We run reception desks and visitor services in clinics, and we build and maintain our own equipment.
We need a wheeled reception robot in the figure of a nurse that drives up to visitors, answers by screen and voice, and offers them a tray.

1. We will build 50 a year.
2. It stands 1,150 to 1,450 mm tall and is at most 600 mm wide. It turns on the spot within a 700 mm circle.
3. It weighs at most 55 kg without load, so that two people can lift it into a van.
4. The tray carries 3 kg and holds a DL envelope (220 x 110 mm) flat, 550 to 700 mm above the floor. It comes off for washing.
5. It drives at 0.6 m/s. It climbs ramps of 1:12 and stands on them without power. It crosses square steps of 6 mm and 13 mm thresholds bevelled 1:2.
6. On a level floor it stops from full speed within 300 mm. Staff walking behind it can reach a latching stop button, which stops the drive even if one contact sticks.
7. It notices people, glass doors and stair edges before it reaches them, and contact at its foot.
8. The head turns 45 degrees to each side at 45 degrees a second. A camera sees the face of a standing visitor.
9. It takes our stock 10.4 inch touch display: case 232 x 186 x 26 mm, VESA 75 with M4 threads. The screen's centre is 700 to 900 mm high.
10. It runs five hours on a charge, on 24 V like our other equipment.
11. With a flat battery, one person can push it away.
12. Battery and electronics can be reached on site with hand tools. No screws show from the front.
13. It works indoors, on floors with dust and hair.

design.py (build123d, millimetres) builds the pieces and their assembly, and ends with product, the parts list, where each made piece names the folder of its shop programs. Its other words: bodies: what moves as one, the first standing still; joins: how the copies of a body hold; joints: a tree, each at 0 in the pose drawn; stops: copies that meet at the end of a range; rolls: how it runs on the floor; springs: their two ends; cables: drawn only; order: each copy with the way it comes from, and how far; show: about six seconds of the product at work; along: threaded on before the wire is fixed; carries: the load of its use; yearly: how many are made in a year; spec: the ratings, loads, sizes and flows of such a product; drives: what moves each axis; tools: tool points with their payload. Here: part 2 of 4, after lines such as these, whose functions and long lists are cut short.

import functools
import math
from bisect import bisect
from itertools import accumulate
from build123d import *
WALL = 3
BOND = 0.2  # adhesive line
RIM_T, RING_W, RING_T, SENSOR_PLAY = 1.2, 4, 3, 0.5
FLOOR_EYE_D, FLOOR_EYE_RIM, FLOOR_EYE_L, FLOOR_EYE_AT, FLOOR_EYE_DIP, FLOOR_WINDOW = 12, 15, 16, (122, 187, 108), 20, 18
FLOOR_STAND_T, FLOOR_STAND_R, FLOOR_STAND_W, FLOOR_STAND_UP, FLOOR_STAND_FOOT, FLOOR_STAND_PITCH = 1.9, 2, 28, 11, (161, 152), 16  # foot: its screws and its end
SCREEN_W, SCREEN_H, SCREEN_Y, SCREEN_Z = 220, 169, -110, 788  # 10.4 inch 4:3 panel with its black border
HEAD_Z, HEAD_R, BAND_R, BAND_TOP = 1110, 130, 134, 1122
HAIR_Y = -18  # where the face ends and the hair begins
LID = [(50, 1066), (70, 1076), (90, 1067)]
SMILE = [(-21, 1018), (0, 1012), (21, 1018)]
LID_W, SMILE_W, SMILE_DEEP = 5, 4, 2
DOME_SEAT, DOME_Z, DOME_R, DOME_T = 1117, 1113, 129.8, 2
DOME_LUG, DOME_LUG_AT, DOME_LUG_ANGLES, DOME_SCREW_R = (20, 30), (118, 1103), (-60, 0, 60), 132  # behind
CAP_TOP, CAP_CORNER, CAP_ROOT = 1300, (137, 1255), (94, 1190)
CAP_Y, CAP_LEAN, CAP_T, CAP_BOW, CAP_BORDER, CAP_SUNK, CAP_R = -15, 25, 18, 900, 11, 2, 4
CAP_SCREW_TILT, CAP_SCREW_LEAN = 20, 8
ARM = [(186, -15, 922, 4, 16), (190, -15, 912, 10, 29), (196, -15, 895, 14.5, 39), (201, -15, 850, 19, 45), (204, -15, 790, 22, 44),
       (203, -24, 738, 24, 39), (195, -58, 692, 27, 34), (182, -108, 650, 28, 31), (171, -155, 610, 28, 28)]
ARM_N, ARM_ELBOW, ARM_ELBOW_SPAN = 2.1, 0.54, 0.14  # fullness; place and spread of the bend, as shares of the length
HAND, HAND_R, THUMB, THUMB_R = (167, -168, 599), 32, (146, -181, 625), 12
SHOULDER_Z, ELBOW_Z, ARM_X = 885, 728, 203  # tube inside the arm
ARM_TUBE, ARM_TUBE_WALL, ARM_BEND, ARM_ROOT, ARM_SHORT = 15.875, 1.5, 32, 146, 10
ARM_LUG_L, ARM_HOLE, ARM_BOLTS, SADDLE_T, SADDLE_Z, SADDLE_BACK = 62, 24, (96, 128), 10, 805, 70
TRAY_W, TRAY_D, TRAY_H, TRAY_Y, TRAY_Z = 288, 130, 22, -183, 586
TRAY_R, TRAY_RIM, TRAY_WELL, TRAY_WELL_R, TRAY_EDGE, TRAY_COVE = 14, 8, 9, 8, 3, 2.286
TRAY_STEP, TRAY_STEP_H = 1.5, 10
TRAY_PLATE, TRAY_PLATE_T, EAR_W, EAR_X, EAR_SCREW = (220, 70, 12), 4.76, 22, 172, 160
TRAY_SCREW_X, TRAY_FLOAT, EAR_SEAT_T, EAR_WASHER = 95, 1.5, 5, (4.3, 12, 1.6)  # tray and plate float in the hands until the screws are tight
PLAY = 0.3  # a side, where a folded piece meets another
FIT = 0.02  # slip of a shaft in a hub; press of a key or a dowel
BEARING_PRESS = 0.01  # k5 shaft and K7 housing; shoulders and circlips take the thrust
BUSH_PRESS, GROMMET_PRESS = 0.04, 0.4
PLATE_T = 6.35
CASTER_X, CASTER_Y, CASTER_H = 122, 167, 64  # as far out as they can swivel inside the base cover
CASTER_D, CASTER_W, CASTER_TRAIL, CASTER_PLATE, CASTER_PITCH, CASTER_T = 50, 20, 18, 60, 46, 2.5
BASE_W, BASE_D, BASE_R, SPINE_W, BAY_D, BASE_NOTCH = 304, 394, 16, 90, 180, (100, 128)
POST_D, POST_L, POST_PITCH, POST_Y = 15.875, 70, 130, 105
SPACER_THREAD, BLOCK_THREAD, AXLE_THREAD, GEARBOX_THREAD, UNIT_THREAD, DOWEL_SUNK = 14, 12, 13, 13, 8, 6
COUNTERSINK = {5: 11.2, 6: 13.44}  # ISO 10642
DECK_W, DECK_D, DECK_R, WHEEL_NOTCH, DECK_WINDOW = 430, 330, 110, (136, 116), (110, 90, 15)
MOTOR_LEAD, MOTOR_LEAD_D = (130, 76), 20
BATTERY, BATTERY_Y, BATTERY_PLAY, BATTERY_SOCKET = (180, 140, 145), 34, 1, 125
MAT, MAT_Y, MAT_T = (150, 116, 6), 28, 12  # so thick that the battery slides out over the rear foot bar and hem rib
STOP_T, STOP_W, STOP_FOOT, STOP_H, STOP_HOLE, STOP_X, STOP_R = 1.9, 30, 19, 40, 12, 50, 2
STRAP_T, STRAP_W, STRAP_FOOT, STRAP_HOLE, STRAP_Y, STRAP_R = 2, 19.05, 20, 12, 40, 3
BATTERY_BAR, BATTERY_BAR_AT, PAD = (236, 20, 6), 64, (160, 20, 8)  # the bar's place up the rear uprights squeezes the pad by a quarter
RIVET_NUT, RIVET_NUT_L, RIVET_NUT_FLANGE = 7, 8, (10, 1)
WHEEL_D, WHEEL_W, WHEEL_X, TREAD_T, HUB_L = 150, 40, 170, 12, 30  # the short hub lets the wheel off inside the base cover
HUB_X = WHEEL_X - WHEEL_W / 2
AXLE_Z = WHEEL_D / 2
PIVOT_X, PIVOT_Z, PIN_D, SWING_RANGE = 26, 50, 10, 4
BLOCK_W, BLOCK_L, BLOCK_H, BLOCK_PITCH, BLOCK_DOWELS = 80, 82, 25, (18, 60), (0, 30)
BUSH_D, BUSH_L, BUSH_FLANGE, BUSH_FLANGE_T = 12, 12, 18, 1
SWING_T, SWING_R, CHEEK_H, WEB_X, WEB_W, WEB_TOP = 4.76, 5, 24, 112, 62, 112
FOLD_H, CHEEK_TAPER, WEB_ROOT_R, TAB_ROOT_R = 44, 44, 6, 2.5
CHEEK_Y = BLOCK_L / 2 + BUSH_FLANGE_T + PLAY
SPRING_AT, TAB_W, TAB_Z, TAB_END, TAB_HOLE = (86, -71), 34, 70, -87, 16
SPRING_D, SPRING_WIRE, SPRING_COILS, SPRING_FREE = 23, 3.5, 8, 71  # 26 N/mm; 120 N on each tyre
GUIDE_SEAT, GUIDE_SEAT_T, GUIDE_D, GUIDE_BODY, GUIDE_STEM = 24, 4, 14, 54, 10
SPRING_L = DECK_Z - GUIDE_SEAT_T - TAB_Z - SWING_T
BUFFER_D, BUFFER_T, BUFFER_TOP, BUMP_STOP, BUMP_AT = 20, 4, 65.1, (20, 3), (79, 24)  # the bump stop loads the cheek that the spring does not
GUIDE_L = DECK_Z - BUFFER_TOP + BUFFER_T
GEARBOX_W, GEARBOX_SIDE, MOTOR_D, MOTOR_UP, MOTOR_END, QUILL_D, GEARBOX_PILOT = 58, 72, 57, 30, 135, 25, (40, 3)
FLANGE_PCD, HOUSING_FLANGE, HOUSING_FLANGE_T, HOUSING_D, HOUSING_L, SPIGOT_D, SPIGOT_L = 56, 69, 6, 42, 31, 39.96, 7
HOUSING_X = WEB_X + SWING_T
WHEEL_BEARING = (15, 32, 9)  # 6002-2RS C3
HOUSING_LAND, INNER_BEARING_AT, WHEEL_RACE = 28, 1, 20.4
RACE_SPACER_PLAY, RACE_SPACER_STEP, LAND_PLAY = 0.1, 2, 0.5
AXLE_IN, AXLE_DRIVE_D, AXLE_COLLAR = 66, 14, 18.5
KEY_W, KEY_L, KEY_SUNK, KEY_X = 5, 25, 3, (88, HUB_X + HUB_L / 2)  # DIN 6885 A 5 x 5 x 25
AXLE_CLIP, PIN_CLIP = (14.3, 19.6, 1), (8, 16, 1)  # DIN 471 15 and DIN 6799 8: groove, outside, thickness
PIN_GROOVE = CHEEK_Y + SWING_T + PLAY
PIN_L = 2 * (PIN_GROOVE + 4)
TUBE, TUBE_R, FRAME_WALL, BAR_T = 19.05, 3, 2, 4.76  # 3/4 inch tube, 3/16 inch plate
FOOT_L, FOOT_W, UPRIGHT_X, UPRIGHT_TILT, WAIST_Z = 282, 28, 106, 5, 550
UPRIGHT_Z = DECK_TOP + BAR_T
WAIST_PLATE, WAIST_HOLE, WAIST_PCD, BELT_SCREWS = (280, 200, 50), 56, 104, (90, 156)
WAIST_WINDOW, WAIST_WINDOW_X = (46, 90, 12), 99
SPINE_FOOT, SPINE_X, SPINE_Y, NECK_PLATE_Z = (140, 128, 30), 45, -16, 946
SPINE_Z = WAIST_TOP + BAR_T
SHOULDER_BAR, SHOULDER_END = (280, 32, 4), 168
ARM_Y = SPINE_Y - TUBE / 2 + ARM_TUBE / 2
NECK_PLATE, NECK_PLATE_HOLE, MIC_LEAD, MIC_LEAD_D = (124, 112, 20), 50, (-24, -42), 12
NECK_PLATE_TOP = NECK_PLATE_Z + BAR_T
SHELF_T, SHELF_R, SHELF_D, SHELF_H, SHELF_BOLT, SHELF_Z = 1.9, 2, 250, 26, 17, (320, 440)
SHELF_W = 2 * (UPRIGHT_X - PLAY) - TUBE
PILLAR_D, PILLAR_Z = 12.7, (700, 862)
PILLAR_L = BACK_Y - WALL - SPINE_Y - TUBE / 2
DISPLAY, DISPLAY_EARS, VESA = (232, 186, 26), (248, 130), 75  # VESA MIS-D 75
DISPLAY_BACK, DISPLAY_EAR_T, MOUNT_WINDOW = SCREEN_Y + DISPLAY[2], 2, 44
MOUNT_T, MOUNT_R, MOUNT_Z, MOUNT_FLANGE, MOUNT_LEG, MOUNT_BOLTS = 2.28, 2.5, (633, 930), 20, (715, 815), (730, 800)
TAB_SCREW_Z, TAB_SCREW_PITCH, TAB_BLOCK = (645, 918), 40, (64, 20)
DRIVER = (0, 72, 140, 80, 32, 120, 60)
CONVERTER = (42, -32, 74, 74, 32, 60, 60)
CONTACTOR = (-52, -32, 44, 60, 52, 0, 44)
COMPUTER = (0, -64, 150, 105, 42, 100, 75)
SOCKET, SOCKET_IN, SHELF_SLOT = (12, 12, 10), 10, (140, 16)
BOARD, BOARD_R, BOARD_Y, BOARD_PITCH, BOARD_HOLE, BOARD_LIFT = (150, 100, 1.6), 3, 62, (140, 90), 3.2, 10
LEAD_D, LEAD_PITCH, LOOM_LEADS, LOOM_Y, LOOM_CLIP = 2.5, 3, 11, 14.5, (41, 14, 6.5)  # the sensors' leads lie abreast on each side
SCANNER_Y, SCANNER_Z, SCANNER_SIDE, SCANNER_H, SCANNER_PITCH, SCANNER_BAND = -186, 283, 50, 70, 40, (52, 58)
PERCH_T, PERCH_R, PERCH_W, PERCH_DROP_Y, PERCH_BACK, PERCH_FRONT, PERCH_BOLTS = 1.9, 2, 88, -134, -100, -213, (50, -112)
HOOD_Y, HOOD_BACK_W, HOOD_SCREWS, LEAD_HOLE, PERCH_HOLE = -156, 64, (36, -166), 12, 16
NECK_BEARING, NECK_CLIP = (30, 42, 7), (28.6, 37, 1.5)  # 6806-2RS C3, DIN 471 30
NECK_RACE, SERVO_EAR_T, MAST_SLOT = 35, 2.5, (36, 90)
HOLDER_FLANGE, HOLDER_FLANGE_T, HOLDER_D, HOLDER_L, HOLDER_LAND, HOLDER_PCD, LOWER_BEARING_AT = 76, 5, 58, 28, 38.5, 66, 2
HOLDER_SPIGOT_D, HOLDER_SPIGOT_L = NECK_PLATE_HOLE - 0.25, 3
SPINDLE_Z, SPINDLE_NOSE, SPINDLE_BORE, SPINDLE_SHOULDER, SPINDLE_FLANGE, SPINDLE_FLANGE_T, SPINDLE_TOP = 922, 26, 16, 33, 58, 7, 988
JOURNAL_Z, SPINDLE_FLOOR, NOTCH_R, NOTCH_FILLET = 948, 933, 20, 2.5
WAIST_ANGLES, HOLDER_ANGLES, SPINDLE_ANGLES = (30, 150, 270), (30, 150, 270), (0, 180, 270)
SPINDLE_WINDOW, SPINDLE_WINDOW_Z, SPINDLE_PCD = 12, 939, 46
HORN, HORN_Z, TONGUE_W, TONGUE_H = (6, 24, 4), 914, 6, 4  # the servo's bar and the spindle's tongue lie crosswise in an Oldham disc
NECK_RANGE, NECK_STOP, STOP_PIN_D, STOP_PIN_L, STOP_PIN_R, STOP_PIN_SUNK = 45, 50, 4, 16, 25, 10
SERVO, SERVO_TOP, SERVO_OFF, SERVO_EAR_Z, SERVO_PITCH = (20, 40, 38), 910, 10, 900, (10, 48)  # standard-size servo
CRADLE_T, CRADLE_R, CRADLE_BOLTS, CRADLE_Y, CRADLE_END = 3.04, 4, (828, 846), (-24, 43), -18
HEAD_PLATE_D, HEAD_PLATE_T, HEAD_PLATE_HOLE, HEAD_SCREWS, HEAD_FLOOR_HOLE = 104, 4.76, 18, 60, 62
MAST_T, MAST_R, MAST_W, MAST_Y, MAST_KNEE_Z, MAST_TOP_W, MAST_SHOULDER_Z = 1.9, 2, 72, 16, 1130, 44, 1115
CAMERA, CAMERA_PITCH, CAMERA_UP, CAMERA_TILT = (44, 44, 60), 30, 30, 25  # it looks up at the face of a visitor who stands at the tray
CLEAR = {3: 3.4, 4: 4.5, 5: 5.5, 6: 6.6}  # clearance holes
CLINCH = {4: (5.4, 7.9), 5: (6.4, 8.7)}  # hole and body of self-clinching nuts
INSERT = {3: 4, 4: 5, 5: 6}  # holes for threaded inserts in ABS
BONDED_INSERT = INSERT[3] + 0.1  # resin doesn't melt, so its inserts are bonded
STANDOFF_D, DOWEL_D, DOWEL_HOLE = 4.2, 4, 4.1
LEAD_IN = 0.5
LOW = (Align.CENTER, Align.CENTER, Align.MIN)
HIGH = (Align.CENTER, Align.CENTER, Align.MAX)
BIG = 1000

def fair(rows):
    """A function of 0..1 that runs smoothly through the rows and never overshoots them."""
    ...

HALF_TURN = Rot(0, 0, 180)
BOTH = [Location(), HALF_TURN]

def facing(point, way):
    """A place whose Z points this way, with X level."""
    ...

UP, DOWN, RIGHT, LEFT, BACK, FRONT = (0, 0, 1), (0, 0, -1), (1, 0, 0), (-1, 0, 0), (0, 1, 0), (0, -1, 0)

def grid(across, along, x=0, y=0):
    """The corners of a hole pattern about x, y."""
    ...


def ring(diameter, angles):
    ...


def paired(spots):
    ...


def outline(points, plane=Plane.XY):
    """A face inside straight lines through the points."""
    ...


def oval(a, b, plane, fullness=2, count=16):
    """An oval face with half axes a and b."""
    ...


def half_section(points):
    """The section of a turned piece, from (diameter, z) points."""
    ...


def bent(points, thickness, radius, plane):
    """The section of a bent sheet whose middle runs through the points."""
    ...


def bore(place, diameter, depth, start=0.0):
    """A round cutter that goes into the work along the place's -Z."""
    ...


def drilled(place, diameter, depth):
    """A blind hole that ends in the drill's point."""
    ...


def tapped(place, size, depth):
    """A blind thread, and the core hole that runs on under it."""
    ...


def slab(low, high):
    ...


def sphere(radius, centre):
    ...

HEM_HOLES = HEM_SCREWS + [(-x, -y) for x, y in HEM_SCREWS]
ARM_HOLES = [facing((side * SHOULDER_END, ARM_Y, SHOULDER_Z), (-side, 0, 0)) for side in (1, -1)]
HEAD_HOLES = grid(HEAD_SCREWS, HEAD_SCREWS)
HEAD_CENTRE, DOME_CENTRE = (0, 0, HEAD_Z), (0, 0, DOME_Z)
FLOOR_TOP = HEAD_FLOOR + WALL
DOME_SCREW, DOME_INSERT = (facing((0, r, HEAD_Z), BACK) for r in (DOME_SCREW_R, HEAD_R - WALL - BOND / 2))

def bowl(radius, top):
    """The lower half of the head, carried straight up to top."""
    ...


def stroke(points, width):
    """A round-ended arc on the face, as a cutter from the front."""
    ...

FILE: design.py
def make_face_shell():
    radius = HEAD_R - BOND
    ahead = Solid.make_box(BIG, BIG, BIG, Plane((-BIG / 2, HAIR_Y - BOND - BIG, FLOOR_TOP)))
    outer, room = bowl(radius, DOME_SEAT - BOND / 2), bowl(radius - WALL, BAND_TOP) & slab(FLOOR_TOP + WALL, BAND_TOP + 1)
    lids = [stroke([(side * x, z) for x, z in LID], LID_W) for side in (1, -1)]
    smile = stroke(SMILE, SMILE_W) - sphere(radius - SMILE_DEEP, HEAD_CENTRE)
    with BuildPart() as face:
        add(outer)
        add(room, mode=Mode.SUBTRACT)
        add(ahead, mode=Mode.INTERSECT)
        add([*lids, smile], mode=Mode.SUBTRACT)
        with Locations((0, 0, FLOOR_TOP + WALL)):
            Hole(HEAD_FLOOR_HOLE / 2, WALL)
            with Locations(*HEAD_HOLES):
                Hole(CLEAR[4] / 2, WALL)
    return face.part


def make_eye_shade():
    """Dark backing bonded behind both eye slots"""
    radius = HEAD_R - WALL - 2 * BOND
    shell = sphere(radius, HEAD_CENTRE) - sphere(radius - 1.5, HEAD_CENTRE)
    with BuildPart() as shade:
        with BuildSketch(Plane.XZ):
            with Locations((0, (LID[0][1] + LID[1][1]) / 2)):
                RectangleRounded(2 * LID[2][0] + 22, 30, 8)
        extrude(amount=BIG, dir=FRONT)
        add(shell, mode=Mode.INTERSECT)
    return shade.part


CAP_WAYS = [Vector(side * math.tan(math.radians(CAP_SCREW_TILT)), math.tan(math.radians(CAP_SCREW_LEAN)), 1).normalized() for side in (1, -1)]
CAP_SPOTS = [facing(Vector(DOME_CENTRE) + way * DOME_R, way) for way in CAP_WAYS]


def make_dome():
    with BuildPart() as dome:
        with Locations(DOME_CENTRE):
            Sphere(DOME_R)
            Sphere(DOME_R - DOME_T, mode=Mode.SUBTRACT)
        split(bisect_by=Plane.XY.offset(DOME_SEAT))
        add([bore(p, CLEAR[3], 5, 1) for p in CAP_SPOTS], mode=Mode.SUBTRACT)
    return dome.part


def make_dome_lug():
    """Cemented into the dome; it reaches down behind the hair band, which is screwed to it"""
    inside = bowl(HEAD_R - WALL - BOND / 2, DOME_SEAT) + (sphere(DOME_R - DOME_T - BOND / 2, DOME_CENTRE) & slab(DOME_SEAT, CAP_TOP))
    with BuildPart() as lug:
        with Locations((0, *DOME_LUG_AT)):
            Box(DOME_LUG[0], BIG / 4, DOME_LUG[1], align=(Align.CENTER, Align.MIN, Align.MIN))
        add(inside, mode=Mode.INTERSECT)
        add(bore(DOME_INSERT, INSERT[3], 7.5, 1), mode=Mode.SUBTRACT)
    return lug.part


def make_cap():
    """A bowed fan with a raised border, leaning back across the dome. Its whole foot is bonded; the two screws place it."""
    (x, z), (root_x, root_z) = CAP_CORNER, CAP_ROOT
    with BuildSketch(Plane.XZ) as fan:
        with BuildLine():
            ThreePointArc((-x, z), (0, CAP_TOP), (x, z))
            Polyline((x, z), (root_x, root_z), (-root_x, root_z), (-x, z))
        make_face()
        fillet(vertices().group_by(Axis.Y)[-1], CAP_R)
    lean = Pos(0, CAP_Y, root_z) * Rot(-CAP_LEAN, 0, 0)
    bow = lambda behind: Solid.make_cylinder(CAP_BOW - behind, BIG, Plane((0, CAP_BOW, -BIG / 2))).moved(lean)
    field = Solid.extrude(offset(fan.sketch, -CAP_BORDER, kind=Kind.INTERSECTION).face().moved(Pos(0, 100, 0)), Vector(FRONT) * 200) - bow(CAP_SUNK)
    with BuildPart() as cap:
        extrude(fan.sketch, amount=100, both=True)
        add(bow(0), mode=Mode.INTERSECT)
        add(bow(CAP_T), mode=Mode.SUBTRACT)
        add(field, mode=Mode.SUBTRACT)
        add(sphere(DOME_R + 0.05, DOME_CENTRE), mode=Mode.SUBTRACT)
        add([bore(p * Rot(180, 0, 0), BONDED_INSERT, 8, 1) for p in CAP_SPOTS], mode=Mode.SUBTRACT)
    return cap.part


# ---- Arms and tray

SHOULDER, ELBOW = Vector(ARM_X, ARM_Y, SHOULDER_Z), Vector(ARM_X, ARM_Y, ELBOW_Z)
FOREARM = (Vector(HAND) - ELBOW).normalized()
ARM_PATH = [Vector(ARM_ROOT, ARM_Y, SHOULDER_Z), SHOULDER, ELBOW, Vector(HAND) - FOREARM * ARM_SHORT]


def limb(depth):
    """The arm's body, depth under its outside."""
    row, sections = fair(ARM), []
    first, last = (0.04, 0.92) if depth else (0, 1)
    for s in (first + (last - first) * k / 20 for k in range(21)):
        x, y, z, half_width, half_depth = row(s)
        way = Vector(DOWN) + (FOREARM - Vector(DOWN)) * (1 + math.tanh((s - ARM_ELBOW) / ARM_ELBOW_SPAN)) / 2
        sections.append(oval(half_width - depth, half_depth - depth, Plane((x, y, z), x_dir=Vector(RIGHT).cross(way).cross(way), z_dir=way), ARM_N))
    with BuildPart() as body:
        loft(sections)
    return body.part


@functools.cache
def arm():
    """The hollow right arm with two saddles for its tube."""
    saddles = [facing((ARM_X, ARM_Y, SADDLE_Z), UP), facing(Vector(HAND) - FOREARM * SADDLE_BACK, -FOREARM)]
    room = limb(WALL).cut(*[bore(p, 120, SADDLE_T) for p in saddles])
    body, way = limb(0), ARM_TUBE + 2 * BOND
    with BuildPart() as shell:
        add(body)
        add(room, mode=Mode.SUBTRACT)
        add([bore(saddles[0], way, SADDLE_T + 1, 1), bore(saddles[1], way, SADDLE_BACK, 1)], mode=Mode.SUBTRACT)
        add(sphere(HAND_R + BOND, HAND), mode=Mode.SUBTRACT)
        add(bore(ARM_HOLES[0] * Pos(0, -5, 0), ARM_HOLE + 2, ARM_X - SHOULDER_END - 8), mode=Mode.SUBTRACT)
    return shell.part


@functools.cache
def arm_half(side):
    """The front (-1) or back (1) half; they are bonded round the tube, and the seam is filled."""
    body, beyond = arm(), ELBOW + FOREARM * BIG / 3
    seam = [(ARM_Y, BIG), (ARM_Y, ELBOW_Z), (beyond.Y, beyond.Z)]
    room = outline([(y + side * 0.03, z) for y, z in seam] + [(beyond.Y, BIG) if side < 0 else (BIG / 4, beyond.Z), (side * BIG / 4, BIG + 1)], Plane.YZ)
    with BuildPart() as half:
        add(body)
        extrude(room, amount=BIG / 2, dir=RIGHT, mode=Mode.INTERSECT)
    return half.part


def mirrored(part):
    with BuildPart() as other:
        add(part)
        mirror(about=Plane.YZ, mode=Mode.REPLACE)
    return other.part


def make_right_arm_back():
    return arm_half(1)


def make_right_arm_front():
    return arm_half(-1)


def make_left_arm_back():
    return mirrored(arm_half(1))


def make_left_arm_front():
    return mirrored(arm_half(-1))


def make_right_arm_tube():
    """Carries the tray's load to the frame"""
    with BuildPart() as tube:
        with BuildLine() as path:
            FilletPolyline(*ARM_PATH, radius=ARM_BEND)
        with BuildSketch(Plane(ARM_PATH[0], z_dir=RIGHT)):
            Circle(ARM_TUBE / 2)
            Circle(ARM_TUBE / 2 - ARM_TUBE_WALL, mode=Mode.SUBTRACT)
        sweep(path=path.wire())
    return tube.part


def make_left_arm_tube():
    return mirrored(make_right_arm_tube())


ARM_LUG_HOLES = [facing((0, ARM_TUBE / 2, ARM_ROOT - x), BACK) for x in ARM_BOLTS]


def make_arm_lug():
    """Square bar, butt-welded to the arm's tube in a jig. Its flat is screwed to the shoulder bar and so sets the tray level"""
    with BuildPart() as lug:
        Box(ARM_TUBE, ARM_TUBE, ARM_LUG_L, align=LOW)
        add([bore(place, CLEAR[6], ARM_TUBE) for place in ARM_LUG_HOLES], mode=Mode.SUBTRACT)
    return lug.part


TRAY_PLATE_Z = TRAY_Z - TRAY_PLATE_T
HAND_SEAT = TRAY_PLATE_Z - EAR_SEAT_T


def make_right_hand():
    """A ball with a thumb; it reaches round the tray's edge, and the ear of the tray's plate lies in it. The arm's jig holds it while it is bonded."""
    to_thumb, seat = Vector(THUMB) - Vector(HAND), facing((EAR_SCREW, HAND[1], HAND_SEAT), DOWN)
    with BuildPart() as hand:
        with Locations(HAND):
            Sphere(HAND_R)
        with Locations(facing(THUMB, to_thumb)):
            Sphere(THUMB_R)
            Cylinder(THUMB_R, to_thumb.length / 2, align=HIGH)
        with Locations((0, HAND[1], TRAY_PLATE_Z)):
            Box(TRAY_W + 2 * TRAY_FLOAT, BIG, TRAY_PLATE_T + TRAY_H + TRAY_FLOAT, align=LOW, mode=Mode.SUBTRACT)
            Box(2 * (EAR_X + TRAY_FLOAT), EAR_W + 2 * TRAY_FLOAT, TRAY_PLATE_T + TRAY_FLOAT, align=LOW, mode=Mode.SUBTRACT)
        add(bore(facing(ARM_PATH[-1], FOREARM), ARM_TUBE + BOND, HAND_R), mode=Mode.SUBTRACT)
        add(bore(seat, CLEAR[4] + 2 * TRAY_FLOAT, TRAY_Z + 4 - HAND_SEAT), mode=Mode.SUBTRACT)
        add(bore(seat, EAR_WASHER[1] + 2 * TRAY_FLOAT, 0, HAND_R), mode=Mode.SUBTRACT)
    return hand.part


def make_left_hand():
    return mirrored(make_right_hand())


def make_tray_plate():
    """Ties hand to hand; the tray lies on it"""
    with BuildPart() as plate:
        with BuildSketch():
            RectangleRounded(*TRAY_PLATE)
            RectangleRounded(2 * EAR_X, EAR_W, 3)
            fillet([v for v in vertices() if abs(abs(v.X) - TRAY_PLATE[0] / 2) < 0.01 and abs(v.Y) < EAR_W / 2 + 1], 6)
        extrude(amount=TRAY_PLATE_T)
        for x, diameter in ((EAR_SCREW, 4), (TRAY_SCREW_X, CLEAR[4])):
            with Locations(*grid(2 * x, 0)):
                Hole(diameter / 2)
    return plate.part


TRAY_INSERTS, TRAY_INSERT_DEEP = grid(2 * TRAY_SCREW_X, 0, 0, HAND[1] - TRAY_Y), 9


def make_tray():
    """With two screws out it slides forward from between the hands, for washing."""
    with BuildPart() as tray:
        for inset, height in ((0, TRAY_H - TRAY_STEP_H), (TRAY_STEP, TRAY_H)):
            with BuildSketch():
                RectangleRounded(TRAY_W - 2 * inset, TRAY_D - 2 * inset, TRAY_R - inset)
            extrude(amount=height)
        fillet(faces().sort_by(Axis.Z)[-1].edges(), TRAY_EDGE)
        with BuildSketch(Plane.XY.offset(TRAY_H)):
            RectangleRounded(TRAY_W - 2 * TRAY_RIM, TRAY_D - 2 * TRAY_RIM, TRAY_WELL_R)
        extrude(amount=-TRAY_WELL, mode=Mode.SUBTRACT)
        fillet(faces().filter_by(Plane.XY).sort_by(Axis.Z)[-2].edges(), TRAY_COVE)
        add([drilled(facing((x, y, 0), DOWN), INSERT[4], TRAY_INSERT_DEEP) for x, y in TRAY_INSERTS], mode=Mode.SUBTRACT)
    return tray.part


# ---- Chassis

CASTERS = grid(2 * CASTER_X, 2 * CASTER_Y)
CASTER_SCREWS = [p for x, y in CASTERS for p in grid(CASTER_PITCH, CASTER_PITCH, x, y)]
POSTS = [(k * POST_PITCH, side * POST_Y) for side in (-1, 1) for k in (-1, 0, 1)]
DECK_SCREWS, FRAME_SCREWS = grid(0, 2 * POST_Y), grid(2 * POST_PITCH, 2 * POST_Y)
DECK_LEADS, FLOOR_EYES = grid(2 * MOTOR_LEAD[0], 2 * MOTOR_LEAD[1]), grid(2 * FLOOR_EYE_AT[0], 2 * FLOOR_EYE_AT[1])
FLOOR_STANDS = [Pos(x, 0) * BOTH[y > 0] for x, y in FLOOR_EYES]
FLOOR_LOOK = facing((0, -FLOOR_EYE_AT[1], FLOOR_EYE_AT[2]), (0, -math.cos(math.radians(FLOOR_EYE_DIP)), -math.sin(math.radians(FLOOR_EYE_DIP))))
FLOOR_STAND_SCREWS = [p for x, y in grid(2 * FLOOR_EYE_AT[0], 2 * FLOOR_STAND_FOOT[0]) for p in grid(FLOOR_STAND_PITCH, 0, x, y)]
BATTERY_STOPS = [Pos(x, BATTERY_Y - BATTERY[1] / 2) * HALF_TURN for x, _ in grid(2 * STOP_X, 0)]
STOP_SCREWS = [tuple((p * Pos(0, STOP_HOLE)).position)[:2] for p in BATTERY_STOPS]
STRAP_X = BATTERY[0] / 2 + BATTERY_PLAY + STRAP_T / 2
STRAP_SCREWS = grid(2 * (STRAP_X + STRAP_HOLE), 2 * STRAP_Y, 0, BATTERY_Y)
STRAP_TOP = MAT_T + BATTERY[2] + BATTERY_PLAY


def opposite(point):
    return [point, (-point[0], -point[1])]


def make_base_plate():
    """Steel, which keeps the centre of mass low."""
    with BuildPart() as plate:
        with BuildSketch():
            Rectangle(BASE_W, BASE_D)
            with Locations(*grid(SPINE_W + BASE_W, 0)):
                Rectangle(BASE_W, BAY_D, mode=Mode.SUBTRACT)  # bays for the drive units
            with Locations(*grid(0, 2 * BASE_NOTCH[1] + BASE_D)):
                Rectangle(BASE_NOTCH[0], BASE_D, mode=Mode.SUBTRACT)  # way to the hem screws
            fillet(vertices(), BASE_R / 2)
        extrude(amount=PLATE_T)
        for spots, diameter in ((POSTS, CLEAR[6]), (CASTER_SCREWS, 5), (grid(*BLOCK_PITCH), CLEAR[5]), (grid(*BLOCK_DOWELS), DOWEL_HOLE),
                                (FLOOR_STAND_SCREWS, 4)):
            with Locations(*spots):
                Hole(diameter / 2)
    return plate.part


def make_floor_sensor_bracket():
    """Stands on the base plate and tilts a floor sensor towards its window in the base cover."""
    z, top = BASE_TOP + FLOOR_STAND_T / 2, (FLOOR_LOOK * Pos(0, FLOOR_STAND_UP, -FLOOR_STAND_T / 2)).position
    knee, (screws, end) = top.Y + (top.Z - z) * math.tan(math.radians(FLOOR_EYE_DIP)), FLOOR_STAND_FOOT
    section = bent([(top.Y, top.Z), (knee, z), (-end, z)], FLOOR_STAND_T, FLOOR_STAND_R, Plane.YZ)
    with BuildPart() as bracket:
        extrude(section, amount=FLOOR_STAND_W / 2, both=True)
        with Locations(*[(x, y, z) for x, y in grid(FLOOR_STAND_PITCH, 0, 0, -screws)]):
            Cylinder(CLEAR[4] / 2, FLOOR_STAND_T, mode=Mode.SUBTRACT)
        add(bore(FLOOR_LOOK, FLOOR_EYE_D + SENSOR_PLAY, FLOOR_STAND_T + 1, 1), mode=Mode.SUBTRACT)
    return bracket.part


def spacer(diameter, length, size, depth):
    """A round spacer, tapped at both ends."""
    with BuildPart() as part:
        Cylinder(diameter / 2, length, align=LOW)
        chamfer(edges().filter_by(GeomType.CIRCLE), LEAD_IN)
        add([tapped(Pos(0, 0, length), size, depth), tapped(Rot(180, 0, 0), size, depth)], mode=Mode.SUBTRACT)
    return part.part


def make_post():
    return spacer(POST_D, POST_L, 6, SPACER_THREAD)


def make_deck():
    with BuildPart() as deck:
        with BuildSketch():
            RectangleRounded(DECK_W, DECK_D, DECK_R)
            with Locations(*grid(2 * WHEEL_NOTCH[0] + DECK_W, 0)):
                RectangleRounded(DECK_W, WHEEL_NOTCH[1], 10, mode=Mode.SUBTRACT)
            with Locations((0, MAT_Y)):
                RectangleRounded(*DECK_WINDOW, mode=Mode.SUBTRACT)
        extrude(amount=PLATE_T)
        for spots, diameter in ((FRAME_SCREWS, CLEAR[6]), (HEM_HOLES, CLEAR[5]), (DECK_LEADS, MOTOR_LEAD_D), (STOP_SCREWS + STRAP_SCREWS, 4)):
            with Locations(*spots):
                Hole(diameter / 2)
        for spots, size in ((opposite(SPRING_AT), 5), (DECK_SCREWS, 6)):
            with Locations(*[(x, y, PLATE_T) for x, y in spots]):
                CounterSinkHole(CLEAR[size] / 2, COUNTERSINK[size] / 2, counter_sink_angle=90)
    return deck.part


def make_battery_mat():
    """The battery slides on it."""
    with BuildPart() as mat:
        with BuildSketch():
            RectangleRounded(*MAT)
            RectangleRounded(*DECK_WINDOW, mode=Mode.SUBTRACT)
        extrude(amount=MAT_T)
    return mat.part


def make_battery_stop():
    middle = STOP_T / 2
    section = bent([(middle, STOP_H), (middle, middle), (STOP_FOOT, middle)], STOP_T, STOP_R, Plane.YZ)
    with BuildPart() as stop:
        extrude(section, amount=STOP_W / 2, both=True)
        with Locations((0, STOP_HOLE)):
            Hole(CLEAR[4] / 2)
    return stop.part


def make_battery_strap():
    """A fixed hoop; the battery slides through it."""
    low, high = STRAP_T / 2, STRAP_TOP + STRAP_T / 2
    right = [(STRAP_X, high), (STRAP_X, low), (STRAP_X + STRAP_FOOT, low)]
    section = bent([(-x, z) for x, z in right[::-1]] + right, STRAP_T, STRAP_R, Plane.XZ)
    with BuildPart() as strap:
        extrude(section, amount=STRAP_W / 2, both=True)
        with Locations(*grid(2 * (STRAP_X + STRAP_HOLE), 0)):
            Hole(CLEAR[4] / 2)
    return strap.part


def make_battery_bar():
    """Across the rear uprights; besides the skirt's back, it is all that comes off to change the battery."""
    return plate(BATTERY_BAR, BAR_T, (grid(2 * UPRIGHT_X, 0), CLEAR[5]))


def make_battery_pad():
    """Drawn at its free thickness; it presses the battery against the stops."""
    with BuildPart() as pad:
        with BuildSketch():
            RectangleRounded(*PAD[:2], 2)
        extrude(amount=PAD[2])
    return pad.part


# ---- Drive units

PIVOT_DOWN = CASTER_H - PIVOT_Z


def make_pivot_block():
    with BuildPart() as block:
        Box(BLOCK_W, BLOCK_L, BLOCK_H, align=HIGH)
        add([bore(facing((x, BLOCK_L / 2, -PIVOT_DOWN), BACK), BUSH_D, BLOCK_L) for x, _ in grid(2 * PIVOT_X, 0)], mode=Mode.SUBTRACT)
        chamfer(edges().filter_by(GeomType.CIRCLE), LEAD_IN)
        add([tapped(Pos(*p), 5, BLOCK_THREAD) for p in grid(*BLOCK_PITCH)], mode=Mode.SUBTRACT)
        add([drilled(Pos(*p), DOWEL_D - FIT, DOWEL_SUNK + 2) for p in grid(*BLOCK_DOWELS)], mode=Mode.SUBTRACT)
    return block.part


def make_pivot_pin():
    d, (groove, _, clip) = PIN_D - 2 * FIT, PIN_CLIP
    half = [(d, PIN_GROOVE), (groove, PIN_GROOVE), (groove, PIN_GROOVE + clip + 0.1), (d, PIN_GROOVE + clip + 0.1), (d, PIN_L / 2 - LEAD_IN), (d - 2 * LEAD_IN, PIN_L / 2), (0, PIN_L / 2)]
    with BuildPart() as pin:
        revolve(half_section([(w, -z) for w, z in half[::-1]] + half), Axis.Z)
    return pin.part


FLANGE_SCREWS = ring(FLANGE_PCD, range(45, 360, 90))


def make_swing_arm():
    """About its pivot: two cheeks, the web for gear motor and housing, and the spring's tab. The cheeks deepen towards the folds, which the spring twists."""
    web, cheek, tab, eye = WEB_X - PIVOT_X, CHEEK_Y + SWING_T / 2, TAB_Z - PIVOT_Z + SWING_T / 2, CHEEK_H / 2
    fork = bent([(0, cheek), (web + SWING_T / 2, cheek), (web + SWING_T / 2, -cheek), (0, -cheek)], SWING_T, SWING_R, Plane.XY.offset(eye))
    seat = bent([(-cheek, 0), (-cheek, tab), (TAB_END, tab)], SWING_T, SWING_R, Plane.YZ.offset(SPRING_AT[0] - PIVOT_X))
    roots = lambda axis: edges().filter_by(axis).filter_by(lambda edge: math.isclose(edge.center().Z, eye) and edge.is_interior)
    with BuildPart() as arm_plate:
        extrude(fork, amount=FOLD_H, dir=DOWN)
        with BuildSketch(Plane.XZ):
            Polygon((0, -eye), (0, eye - FOLD_H), (CHEEK_TAPER, eye - FOLD_H), (eye, -eye), align=None)
        extrude(amount=CHEEK_Y + SWING_T, both=True, mode=Mode.SUBTRACT)
        with Locations(facing((0, cheek, 0), BACK), facing((0, -cheek, 0), BACK)):
            Cylinder(eye, SWING_T)
            Cylinder(PIN_D / 2, SWING_T, mode=Mode.SUBTRACT)
        with BuildSketch(Plane.YZ.offset(web)):
            Rectangle(WEB_W, WEB_TOP - PIVOT_Z, align=(Align.CENTER, Align.MIN))
            fillet(vertices().group_by(Axis.Y)[-1], eye)
        extrude(amount=SWING_T)
        fillet(roots(Axis.X), WEB_ROOT_R)
        with BuildSketch(Plane.YZ.offset(web)):
            with Locations((0, AXLE_Z - PIVOT_Z)):
                Circle(GEARBOX_PILOT[0] / 2 + PLAY)
                with Locations(*FLANGE_SCREWS):
                    Circle(CLEAR[5] / 2)
        extrude(amount=SWING_T, mode=Mode.SUBTRACT)
        extrude(seat, amount=TAB_W / 2, both=True)
        fillet(roots(Axis.Y), TAB_ROOT_R)
        with Locations((SPRING_AT[0] - PIVOT_X, SPRING_AT[1], tab)):
            Cylinder(TAB_HOLE / 2, SWING_T, mode=Mode.SUBTRACT)
    return arm_plate.part


def seat_section(bearing, land, start, first, length):
    """The bore of a housing for two bearings with a land between them, from its far end back to start."""
    d, width = bearing[1] - BEARING_PRESS, bearing[2]
    return [(d + 2 * LEAD_IN, length), (d, length - LEAD_IN), (d, length - width), (land, length - width), (land, first + width), (d, first + width), (d, start + LEAD_IN), (d + 2 * LEAD_IN, start)]


def race_spacer_sizes(bearing, race, land, first, length):
    """Bore, ends, collar and length of the sleeve between a housing's two inner rings."""
    return bearing[0] + RACE_SPACER_PLAY, math.floor(race - 0.1), land - LAND_PLAY, length - first - 2 * bearing[2]


WHEEL_SPACER = race_spacer_sizes(WHEEL_BEARING, WHEEL_RACE, HOUSING_LAND, INNER_BEARING_AT, HOUSING_L)
NECK_SPACER = race_spacer_sizes(NECK_BEARING, NECK_RACE, HOLDER_LAND, LOWER_BEARING_AT, HOLDER_L)


def race_spacer(inside, ends, collar, length):
    """It takes the press's force from inner ring to inner ring, past the balls; its collar centres it in the housing until the shaft is in."""
    half = lambda z, way: [(inside, z + way * LEAD_IN), (inside + 2 * LEAD_IN, z), (ends, z), (ends, z + way * RACE_SPACER_STEP), (collar, z + way * RACE_SPACER_STEP)]
    with BuildPart() as sleeve:
        revolve(half_section(half(0, 1) + half(length, -1)[::-1]), Axis.Z)
    return sleeve.part


def make_wheel_spacer():
    return race_spacer(*WHEEL_SPACER)


def make_bearing_housing():
    outside = [(SPIGOT_D - 2 * LEAD_IN, -SPIGOT_L), (SPIGOT_D, LEAD_IN - SPIGOT_L), (SPIGOT_D, 0), (HOUSING_FLANGE, 0), (HOUSING_FLANGE, HOUSING_FLANGE_T),
               (HOUSING_D, HOUSING_FLANGE_T), (HOUSING_D, HOUSING_L - LEAD_IN), (HOUSING_D - 2 * LEAD_IN, HOUSING_L)]
    with BuildPart() as housing:
        revolve(half_section(outside + seat_section(WHEEL_BEARING, HOUSING_LAND, -SPIGOT_L, INNER_BEARING_AT, HOUSING_L)), Axis.Z)
        with Locations(*FLANGE_SCREWS):
            Hole(CLEAR[5] / 2)
    return housing.part


# Along the axle from its inner end
AXLE_STEP, AXLE_GROOVE = WEB_X + LEAD_IN - AXLE_IN, HOUSING_X + INNER_BEARING_AT - AXLE_IN
AXLE_SHOULDER, AXLE_HUB = HOUSING_X + HOUSING_L - AXLE_IN, HUB_X - AXLE_IN
AXLE_L = AXLE_HUB + HUB_L - LEAD_IN
KEYWAYS = [facing((d / 2 - KEY_SUNK, 0, x - AXLE_IN), RIGHT) * Rot(0, 0, 90) for d, x in zip((AXLE_DRIVE_D, WHEEL_BEARING[0]), KEY_X)]


def make_axle():
    d, seat, drive, (groove, _, clip) = WHEEL_BEARING[0] + BEARING_PRESS, WHEEL_BEARING[0] - FIT, AXLE_DRIVE_D - FIT, AXLE_CLIP
    section = [(0, 0), (drive - 2 * LEAD_IN, 0), (drive, LEAD_IN), (drive, AXLE_STEP), (d, AXLE_STEP + LEAD_IN), (d, AXLE_GROOVE - clip - 0.1), (groove, AXLE_GROOVE - clip - 0.1),
               (groove, AXLE_GROOVE), (d, AXLE_GROOVE), (d, AXLE_SHOULDER), (AXLE_COLLAR, AXLE_SHOULDER), (AXLE_COLLAR, AXLE_HUB), (seat, AXLE_HUB),
               (seat, AXLE_L - LEAD_IN), (seat - 2 * LEAD_IN, AXLE_L), (0, AXLE_L)]
    with BuildPart() as axle:
        revolve(half_section(section), Axis.Z)
        add(tapped(Pos(0, 0, AXLE_L), 6, AXLE_THREAD), mode=Mode.SUBTRACT)
        for place in KEYWAYS:
            with BuildSketch(Plane(place)):
                SlotOverall(KEY_L + 0.1, KEY_W - FIT)
            extrude(amount=KEY_W, mode=Mode.SUBTRACT)
    return axle.part


def make_spring_guide():
    """Upper seat and guide of the spring. With the droop buffer on its stem it holds the spring captive on the swing arm before the deck goes on."""
    section = [(0, 0), (GUIDE_SEAT, 0), (GUIDE_SEAT, -GUIDE_SEAT_T), (GUIDE_D, -GUIDE_SEAT_T), (GUIDE_D, 2 - GUIDE_BODY), (GUIDE_STEM, -GUIDE_BODY),
               (GUIDE_STEM, LEAD_IN - GUIDE_L), (GUIDE_STEM - 2 * LEAD_IN, -GUIDE_L), (0, -GUIDE_L)]
    with BuildPart() as guide:
        revolve(half_section(section), Axis.Z)
        add([tapped(Location(), 5, SPACER_THREAD), tapped(facing((0, 0, -GUIDE_L), DOWN), 5, SPACER_THREAD)], mode=Mode.SUBTRACT)
    return guide.part


def washer(inside, outside, thickness):
    with BuildPart() as disc:
        Cylinder(outside / 2, thickness, align=LOW)
        Hole(inside / 2)
    return disc.part


def make_spring():
    return washer(SPRING_D - 2 * SPRING_WIRE, SPRING_D, SPRING_L)


def make_droop_buffer():
    """Stretched onto the guide's stem."""
    return washer(GUIDE_STEM - GROMMET_PRESS, BUFFER_D, BUFFER_T)


# ---- Frames and brackets

WAIST_BOLTS = ring(WAIST_PCD, WAIST_ANGLES)
TILT = math.radians(UPRIGHT_TILT)
UPRIGHT_L = (WAIST_Z - UPRIGHT_Z) / math.cos(TILT)
UPRIGHT_HOLES = [(z + SHELF_BOLT - UPRIGHT_Z) / math.cos(TILT) for z in SHELF_Z]
SHELF_BOLT_Y = [POST_Y - s * math.sin(TILT) for s in UPRIGHT_HOLES]
SPINE_L = NECK_PLATE_Z - SPINE_Z
SPINE_HOLES = [(z - SPINE_Z, RIGHT) for z in MOUNT_BOLTS + CRADLE_BOLTS] + [(z - SPINE_Z, BACK) for z in PILLAR_Z]
BAR_NUT = facing((0, TUBE / 2, BATTERY_BAR_AT), BACK)


def square_tube(length, holes, mitre=0):
    with BuildPart() as tube:
        with BuildSketch(Plane.XY.offset(-TUBE)):
            RectangleRounded(TUBE, TUBE, TUBE_R)
            RectangleRounded(TUBE - 2 * FRAME_WALL, TUBE - 2 * FRAME_WALL, TUBE_R - FRAME_WALL, mode=Mode.SUBTRACT)
        extrude(amount=length + 2 * TUBE)
        for z, keep in ((0, Keep.TOP), (length, Keep.BOTTOM)):
            split(bisect_by=Plane((0, 0, z), z_dir=(0, math.sin(mitre), math.cos(mitre))), keep=keep)
        add([bore(facing((0, 0, z), way), CLEAR[5], TUBE, TUBE) for z, way in holes], mode=Mode.SUBTRACT)
    return tube.part


def make_upright():
    tube = square_tube(UPRIGHT_L, [(s, RIGHT) for s in UPRIGHT_HOLES], mitre=TILT)
    with BuildPart() as leg:
        add(tube)
        add(bore(BAR_NUT, RIVET_NUT, TUBE / 2, 1), mode=Mode.SUBTRACT)
    return leg.part


def make_spine_post():
    return square_tube(SPINE_L, SPINE_HOLES)


def plate(size, thickness, *holes):
    """A rounded plate; holes are pairs of places and a diameter."""
    with BuildPart() as part:
        with BuildSketch():
            RectangleRounded(*size)
            for spots, diameter in holes:
                with Locations(*spots):
                    Circle(diameter / 2, mode=Mode.SUBTRACT)
        extrude(amount=thickness)
    return part.part


CENTRE = [(0, 0)]
HOLDER_SCREWS, SPINDLE_SCREWS = ring(HOLDER_PCD, HOLDER_ANGLES), ring(SPINDLE_PCD, SPINDLE_ANGLES)


def make_foot_bar():
    return plate((FOOT_L, FOOT_W, 6), BAR_T, (grid(2 * POST_PITCH, 0), CLEAR[6]))


def make_waist_plate():
    blank = plate(WAIST_PLATE, PLATE_T, (CENTRE, WAIST_HOLE), (WAIST_BOLTS, 6), (grid(*BELT_SCREWS), 5))
    with BuildPart() as waist_plate:
        add(blank)
        with BuildSketch():
            with Locations(*grid(2 * WAIST_WINDOW_X, 0)):
                RectangleRounded(*WAIST_WINDOW)
        extrude(amount=PLATE_T, mode=Mode.SUBTRACT)
    return waist_plate.part


ARM_SCREWS = paired([(x, 0) for x in ARM_BOLTS])


def make_shoulder_bar():
    """Welded across both posts; it gives the two arms one flat face."""
    return plate(SHOULDER_BAR, PLATE_T, (ARM_SCREWS, 6))


def make_spine_foot():
    return plate(SPINE_FOOT, BAR_T, (CENTRE, WAIST_HOLE), (WAIST_BOLTS, CLEAR[6]))


def make_neck_plate():
    return plate(NECK_PLATE, BAR_T, (CENTRE, NECK_PLATE_HOLE), (HOLDER_SCREWS, 4), ([MIC_LEAD], MIC_LEAD_D))


def feet(unit):
    x, y, *_, across, along = unit
    return grid(across, along, x, y)


PERCH_SCREWS = grid(PERCH_BOLTS[0], 0, 0, PERCH_BOLTS[1])
BOARD_HOLES = grid(*BOARD_PITCH) + grid(0, BOARD_PITCH[1])
BOARD_SCREWS = [(x, BOARD_Y + y) for x, y in BOARD_HOLES]

def shelf_bolt_seats(level):
    return [facing((side * SHELF_W / 2, y, SHELF_BOLT), (side, 0, 0)) for side, y in grid(2, 2 * SHELF_BOLT_Y[level])]


def shelf(level, *holes, slot=None):
    """A tray between the uprights, with clinch nuts in its flanges."""
    x, z = SHELF_W / 2 - SHELF_T / 2, SHELF_T / 2
    section = bent([(-x, SHELF_H), (-x, z), (x, z), (x, SHELF_H)], SHELF_T, SHELF_R, Plane.XZ)
    with BuildPart() as tray:
        extrude(section, amount=SHELF_D / 2, both=True)
        add([bore(place, CLINCH[5][0], SHELF_T) for place in shelf_bolt_seats(level)], mode=Mode.SUBTRACT)
        for spots, diameter in holes:
            with Locations(*spots):
                Hole(diameter / 2)
        if slot:
            with BuildSketch():
                SlotOverall(*slot)
            extrude(amount=SHELF_T, mode=Mode.SUBTRACT)
    return tray.part


def make_power_shelf():
    return shelf(0, (feet(DRIVER) + feet(CONVERTER) + feet(CONTACTOR), CLEAR[4]), (PERCH_SCREWS, CLINCH[4][0]))


def make_control_shelf():
    return shelf(1, (feet(COMPUTER), CLEAR[4]), (BOARD_SCREWS, STANDOFF_D), slot=SHELF_SLOT)


SCANNER_SCREWS = grid(SCANNER_PITCH, SCANNER_PITCH, 0, SCANNER_Y)
HOOD_FEET = grid(2 * HOOD_SCREWS[0], 0, 0, HOOD_SCREWS[1])
SHELF_TOP = [z + SHELF_T for z in SHELF_Z]
PERCH_LEAD = facing((0, PERCH_DROP_Y + PERCH_T / 2, SCANNER_Z + PERCH_HOLE), BACK)


def make_scanner_bracket():
    high, low = SHELF_TOP[0] + PERCH_T / 2, SCANNER_Z - PERCH_T / 2
    section = bent([(PERCH_BACK, high), (PERCH_DROP_Y, high), (PERCH_DROP_Y, low), (PERCH_FRONT, low)], PERCH_T, PERCH_R, Plane.YZ)
    with BuildPart() as bracket:
        extrude(section, amount=PERCH_W / 2, both=True)
        for spots, z, diameter in ((PERCH_SCREWS, high, CLEAR[4]), (SCANNER_SCREWS + HOOD_FEET, low, CLEAR[3])):
            with Locations(*[(x, y, z) for x, y in spots]):
                Cylinder(diameter / 2, PERCH_T, mode=Mode.SUBTRACT)
        add(bore(PERCH_LEAD, PERCH_HOLE, PERCH_T), mode=Mode.SUBTRACT)
    return bracket.part


MOUNT_X = SPINE_X + TUBE / 2 + PLAY
VESA_SCREWS = grid(VESA, VESA, 0, SCREEN_Z)
BLOCK_SCREWS = [p for z in TAB_SCREW_Z for p in grid(TAB_SCREW_PITCH, 0, 0, z)]


def make_display_mount():
    """A channel on the spine, flanged from end to end; its web takes the display (VESA 75) and the torso's front."""
    x, y, end = MOUNT_X + MOUNT_T / 2, DISPLAY_BACK + MOUNT_T / 2, SPINE_Y + TUBE / 2 + 3
    section = bent([(-x, end), (-x, y), (x, y), (x, end)], MOUNT_T, MOUNT_R, Plane.XY.offset(MOUNT_Z[0]))
    web = Plane.XZ.offset(-DISPLAY_BACK)
    with BuildPart() as mount:
        extrude(section, amount=MOUNT_Z[1] - MOUNT_Z[0], dir=UP)
        with BuildSketch(Plane.YZ):
            for z, way in zip(MOUNT_LEG, (Align.MAX, Align.MIN)):
                with Locations((DISPLAY_BACK + MOUNT_FLANGE, z)):
                    RectangleRounded(BIG / 4, BIG / 4, 15, align=(Align.MIN, way))
        extrude(amount=BIG / 4, both=True, mode=Mode.SUBTRACT)
        with BuildSketch(web):
            with Locations(*VESA_SCREWS, *BLOCK_SCREWS):
                Circle(CLEAR[4] / 2)
            with Locations((0, SCREEN_Z)):
                Circle(MOUNT_WINDOW / 2)
        extrude(amount=-MOUNT_T, mode=Mode.SUBTRACT)
        add([bore(facing((0, SPINE_Y, z), RIGHT), CLEAR[5], 2 * MOUNT_X, 2 * MOUNT_X) for z in MOUNT_BOLTS], mode=Mode.SUBTRACT)
    return mount.part


def make_back_pillar():
    return spacer(PILLAR_D, PILLAR_L, 5, SPACER_THREAD)


# ---- Neck

CRADLE_X = SPINE_X - TUBE / 2
SERVO_SCREWS = grid(*SERVO_PITCH, 0, SERVO_OFF)
HOLDER_TOP = NECK_PLATE_TOP + HOLDER_L


def make_servo_bracket():
    x, z = CRADLE_X - CRADLE_T / 2, SERVO_EAR_Z - CRADLE_T / 2
    section = bent([(x, CRADLE_BOLTS[0] - 9), (x, z), (CRADLE_END, z)], CRADLE_T, CRADLE_R, Plane.XZ.offset(-CRADLE_Y[0]))
    with BuildPart() as bracket:
        extrude(section, amount=CRADLE_Y[1] - CRADLE_Y[0], dir=BACK)
        with BuildSketch(Plane.XY.offset(SERVO_EAR_Z)):
            with Locations((0, SERVO_OFF)):
                RectangleRounded(SERVO[0] + 0.5, SERVO[1] + 0.5, 1)
            with Locations(*SERVO_SCREWS):
                Circle(3 / 2)
        extrude(amount=-CRADLE_T, mode=Mode.SUBTRACT)
        add([bore(facing((CRADLE_X, SPINE_Y, z), RIGHT), CLEAR[5], CRADLE_T) for z in CRADLE_BOLTS], mode=Mode.SUBTRACT)
    return bracket.part


def make_neck_holder():
    outside = [(HOLDER_SPIGOT_D - 2 * LEAD_IN, -HOLDER_SPIGOT_L), (HOLDER_SPIGOT_D, LEAD_IN - HOLDER_SPIGOT_L), (HOLDER_SPIGOT_D, 0), (HOLDER_FLANGE, 0),
               (HOLDER_FLANGE, HOLDER_FLANGE_T), (HOLDER_D, HOLDER_FLANGE_T), (HOLDER_D, HOLDER_L - LEAD_IN), (HOLDER_D - 2 * LEAD_IN, HOLDER_L)]
    with BuildPart() as holder:
        revolve(half_section(outside + seat_section(NECK_BEARING, HOLDER_LAND, -HOLDER_SPIGOT_L, LOWER_BEARING_AT, HOLDER_L)), Axis.Z)
        with Locations(*HOLDER_SCREWS):
            Hole(CLEAR[4] / 2)
        add(drilled(Pos(0, STOP_PIN_R, HOLDER_L), STOP_PIN_D - FIT, STOP_PIN_SUNK + 2), mode=Mode.SUBTRACT)
    return holder.part


def make_neck_spacer():
    return race_spacer(*NECK_SPACER)


# Along the spindle from its lower end
SPINDLE_L, SPINDLE_JOURNAL = SPINDLE_TOP - SPINDLE_Z, JOURNAL_Z - SPINDLE_Z
SPINDLE_GROOVE, SPINDLE_SEAT = NECK_PLATE_TOP + LOWER_BEARING_AT - SPINDLE_Z, HOLDER_TOP - SPINDLE_Z


def stop_notch():
    """The sector in which the stop pin runs."""
    half = NECK_STOP + math.degrees(math.asin(STOP_PIN_D / 2 / STOP_PIN_R))
    inner, outer = (ring(2 * r, (90 - half, 90, 90 + half)) for r in (NOTCH_R, SPINDLE_FLANGE / 2 + 6))
    with BuildSketch() as notch:
        with BuildLine():
            ThreePointArc(*inner)
            ThreePointArc(*outer)
            Line(inner[0], outer[0])
            Line(inner[2], outer[2])
        make_face()
        fillet(vertices(), NOTCH_FILLET)
    return notch.sketch.face()


def make_neck_spindle():
    """Hollow for the head's cable; the servo drives it by the tongue on its foot."""
    d, (groove, _, clip), under = NECK_BEARING[0] + BEARING_PRESS, NECK_CLIP, SPINDLE_L - SPINDLE_FLANGE_T
    section = [(0, 0), (SPINDLE_NOSE - 2 * LEAD_IN, 0), (SPINDLE_NOSE, LEAD_IN), (SPINDLE_NOSE, SPINDLE_JOURNAL - 2), (d, SPINDLE_JOURNAL), (d, SPINDLE_GROOVE - clip - 0.1),
               (groove, SPINDLE_GROOVE - clip - 0.1), (groove, SPINDLE_GROOVE), (d, SPINDLE_GROOVE), (d, SPINDLE_SEAT), (SPINDLE_SHOULDER, SPINDLE_SEAT),
               (SPINDLE_SHOULDER, under), (SPINDLE_FLANGE, under), (SPINDLE_FLANGE, SPINDLE_L), (0, SPINDLE_L)]
    notch = stop_notch().moved(Pos(0, 0, under))
    with BuildPart() as spindle:
        revolve(half_section(section), Axis.Z)
        add(drilled(Pos(0, 0, SPINDLE_L), SPINDLE_BORE, SPINDLE_TOP - SPINDLE_FLOOR), mode=Mode.SUBTRACT)
        add(bore(facing((0, SPINDLE_NOSE, SPINDLE_WINDOW_Z - SPINDLE_Z), BACK), SPINDLE_WINDOW, SPINDLE_NOSE), mode=Mode.SUBTRACT)
        with Locations(*grid(0, TONGUE_W + SPINDLE_NOSE)):
            Box(SPINDLE_FLANGE, SPINDLE_NOSE, TONGUE_H, align=LOW, mode=Mode.SUBTRACT)
        extrude(notch, amount=SPINDLE_FLANGE_T, dir=UP, mode=Mode.SUBTRACT)
        with Locations(*SPINDLE_SCREWS):
            Hole(4 / 2)
    return spindle.part


def make_head_plate():
    with BuildPart() as disc:
        Cylinder(HEAD_PLATE_D / 2, HEAD_PLATE_T, align=LOW)
        for spots, diameter in ((CENTRE, HEAD_PLATE_HOLE), (SPINDLE_SCREWS, CLEAR[4]), (HEAD_HOLES, 4)):
            with Locations(*spots):
                Hole(diameter / 2)
    return disc.part


CAMERA_SCREWS = grid(CAMERA_PITCH, CAMERA_PITCH)
MAST_KNEE = facing((0, MAST_Y + MAST_T / 2, MAST_KNEE_Z), (0, -math.cos(math.radians(CAMERA_TILT)), math.sin(math.radians(CAMERA_TILT))))
CAMERA_PLACE = MAST_KNEE * Pos(0, CAMERA_UP, MAST_T / 2)


def make_camera_mast():
    y, z, top = MAST_Y + MAST_T / 2, FLOOR_TOP + MAST_T / 2, (MAST_KNEE * Pos(0, CAMERA_UP + CAMERA[1] / 2)).position
    section = bent([(HEAD_SCREWS / 2 + 8, z), (y, z), (y, MAST_KNEE_Z), (top.Y, top.Z)], MAST_T, MAST_R, Plane.YZ)
    with BuildPart() as mast:
        extrude(section, amount=MAST_W / 2, both=True)
        with Locations(*[(u, v, z) for u, v in HEAD_HOLES if v > 0]):
            Cylinder(CLEAR[4] / 2, MAST_T, mode=Mode.SUBTRACT)
        with BuildSketch(Plane.XZ.offset(-MAST_Y)):
            with Locations((0, (FLOOR_TOP + MAST_SHOULDER_Z) / 2)):
                SlotOverall(MAST_SLOT[1], MAST_SLOT[0], rotation=90)
        extrude(amount=-MAST_T, mode=Mode.SUBTRACT)
        with BuildSketch(Plane.XZ):  # ways for a driver to the screws in the foot
            with Locations(*grid(MAST_TOP_W + MAST_W, 0, 0, MAST_SHOULDER_Z)):
                RectangleRounded(MAST_W, BIG / 4, 6, align=(Align.CENTER, Align.MIN))
        extrude(amount=BIG / 4, dir=BACK, mode=Mode.SUBTRACT)
        add([bore(CAMERA_PLACE * Pos(*p), CLEAR[3], MAST_T) for p in CAMERA_SCREWS], mode=Mode.SUBTRACT)
    return mast.part


def make_control_board():
    return plate((*BOARD[:2], BOARD_R), BOARD[2], (BOARD_HOLES, BOARD_HOLE))


# ---- Bought parts, to their catalogue sizes

CAP_HEADS = {3: (5.5, 3, 2.5), 4: (7, 4, 3), 5: (8.5, 5, 4), 6: (10, 6, 5)}  # ISO 4762: head, height, key
BUTTON_HEADS = {3: (5.7, 1.65, 2), 4: (7.6, 2.2, 2.5), 5: (9.5, 2.75, 3)}  # ISO 7380
LOCK_NUTS = {3: (5.5, 2.4, 5.2, 4), 4: (7, 3.2, 6.6, 5), 5: (8, 4.7, 7.5, 6.2)}  # ISO 10511: flats and their height, collar and its height


def screw(head, size, length, key, top):
    tip = 0.12 * size
    with BuildPart() as part:
        revolve(half_section([(0, -length), (size - 2 * tip, -length), (size, tip - length), *head, (0, top)]), Axis.Z)
        with BuildSketch(Plane.XY.offset(top)):
            RegularPolygon(key / 2, 6, major_radius=False)
        extrude(amount=-key / 2, mode=Mode.SUBTRACT)
    return part.part


@functools.cache
def cap_screw(size, length):
    d, height, key = CAP_HEADS[size]
    return screw([(size, 0), (d, 0), (d, 0.9 * height), (0.9 * d, height)], size, length, key, height)


@functools.cache
def button_screw(size, length):
    d, height, key = BUTTON_HEADS[size]
    return screw([(size, 0), (d, 0), (d, 0.15 * height), (0.85 * d, 0.55 * height), (0.45 * d, height)], size, length, key, height)


def countersunk_screw(size, length):
    return screw([(size, (size - COUNTERSINK[size]) / 2), (COUNTERSINK[size], 0)], size, length, size - 2, 0)


@functools.cache
def lock_nut(size):
    flats, height, collar, overall = LOCK_NUTS[size]
    with BuildPart() as nut:
        with BuildSketch():
            RegularPolygon(flats / 2, 6, major_radius=False)
        extrude(amount=height)
        Cylinder(collar / 2, overall, align=LOW)
        Hole(size / 2)
    return nut.part


def clinch_nut(size):
    shank, body = CLINCH[size]
    with BuildPart() as nut:
        revolve(half_section([(size, -0.9), (shank, -0.9), (shank, 0), (body, 0), (body, 2), (size, 2)]), Axis.Z)
    return nut.part


def make_rivet_nut():
    """Without the bulge that it gets behind the wall"""
    (flange, t), d = RIVET_NUT_FLANGE, RIVET_NUT + FIT
    with BuildPart() as nut:
        revolve(half_section([(5, -RIVET_NUT_L), (d - 1, -RIVET_NUT_L), (d, LEAD_IN - RIVET_NUT_L), (d, 0), (flange, 0), (flange, t), (5, t)]), Axis.Z)
    return nut.part


@functools.cache
def insert(size, length):
    with BuildPart() as bush:
        Cylinder(INSERT[size] / 2, length, align=HIGH)
        Hole(size / 2)
    return bush.part


def rod(diameter, length):
    with BuildPart() as part:
        Cylinder(diameter / 2, length, align=LOW)
        chamfer(edges().filter_by(GeomType.CIRCLE), 0.3)
    return part.part


def make_bump_stop():
    with BuildPart() as foot:
        Cylinder(BUMP_STOP[0] / 2, BUMP_STOP[1], align=HIGH)
    return foot.part


def clip(size, mouth):
    groove, outside, thickness = size
    with BuildPart() as part:
        Cylinder(outside / 2, thickness, align=LOW)
        Hole(groove / 2)
        Box(outside, mouth, thickness, align=(Align.MIN, Align.CENTER, Align.MIN), mode=Mode.SUBTRACT)
    return part.part


def inner_ring(bearing, split_at):
    return washer(bearing[0], split_at, bearing[2])


def outer_ring(bearing, split_at):
    return washer(split_at + 0.6, bearing[1], bearing[2])


def make_bush():
    d = BUSH_D + BUSH_PRESS
    with BuildPart() as bush:
        revolve(half_section([(PIN_D, BUSH_FLANGE_T), (BUSH_FLANGE, BUSH_FLANGE_T), (BUSH_FLANGE, 0), (d, 0), (d, -BUSH_L), (PIN_D, -BUSH_L)]), Axis.Z)
    return bush.part


def cable_bush(hole, length):
    """A rubber bush that guards a cable from the edge of its hole."""
    d = hole + GROMMET_PRESS
    with BuildPart() as bush:
        revolve(half_section([(hole - 2, -length), (d, -length), (d, 0), (hole + 3, 0), (hole + 3, 1), (hole - 1, 1), (hole - 2, 0)]), Axis.Z)
    return bush.part


def make_edge_trim():
    """Lines the slot in the control shelf."""
    with BuildPart() as trim:
        for grow, height in ((3, 1), (GROMMET_PRESS, -4)):
            with BuildSketch():
                SlotOverall(SHELF_SLOT[0] + grow, SHELF_SLOT[1] + grow)
            extrude(amount=height)
        with BuildSketch():
            SlotOverall(SHELF_SLOT[0] - 2, SHELF_SLOT[1] - 2)
        extrude(amount=5, both=True, mode=Mode.SUBTRACT)
    return trim.part


def make_loom_clip():
    """Drawn shut on its leads."""
    with BuildPart() as saddle:
        Box(*LOOM_CLIP, align=LOW)
        with Locations((0, 0, LOOM_CLIP[2] / 2)):
            Box(LOOM_LEADS * LEAD_PITCH, LOOM_CLIP[1], LEAD_D, mode=Mode.SUBTRACT)
    return saddle.part


def make_key():
    with BuildPart() as key:
        with BuildSketch():
            SlotOverall(KEY_L, KEY_W)
        extrude(amount=KEY_W)
    return key.part


def keyed_bore(diameter):
    """Bore and DIN 6885 keyway of a hub, as a cutter along Z."""
    return bore(Location(), diameter, BIG / 4, BIG / 4).fuse(Solid.make_box(diameter / 2 + 2.3, KEY_W + FIT, BIG / 2, Plane((0, -(KEY_W + FIT) / 2, -BIG / 4))))
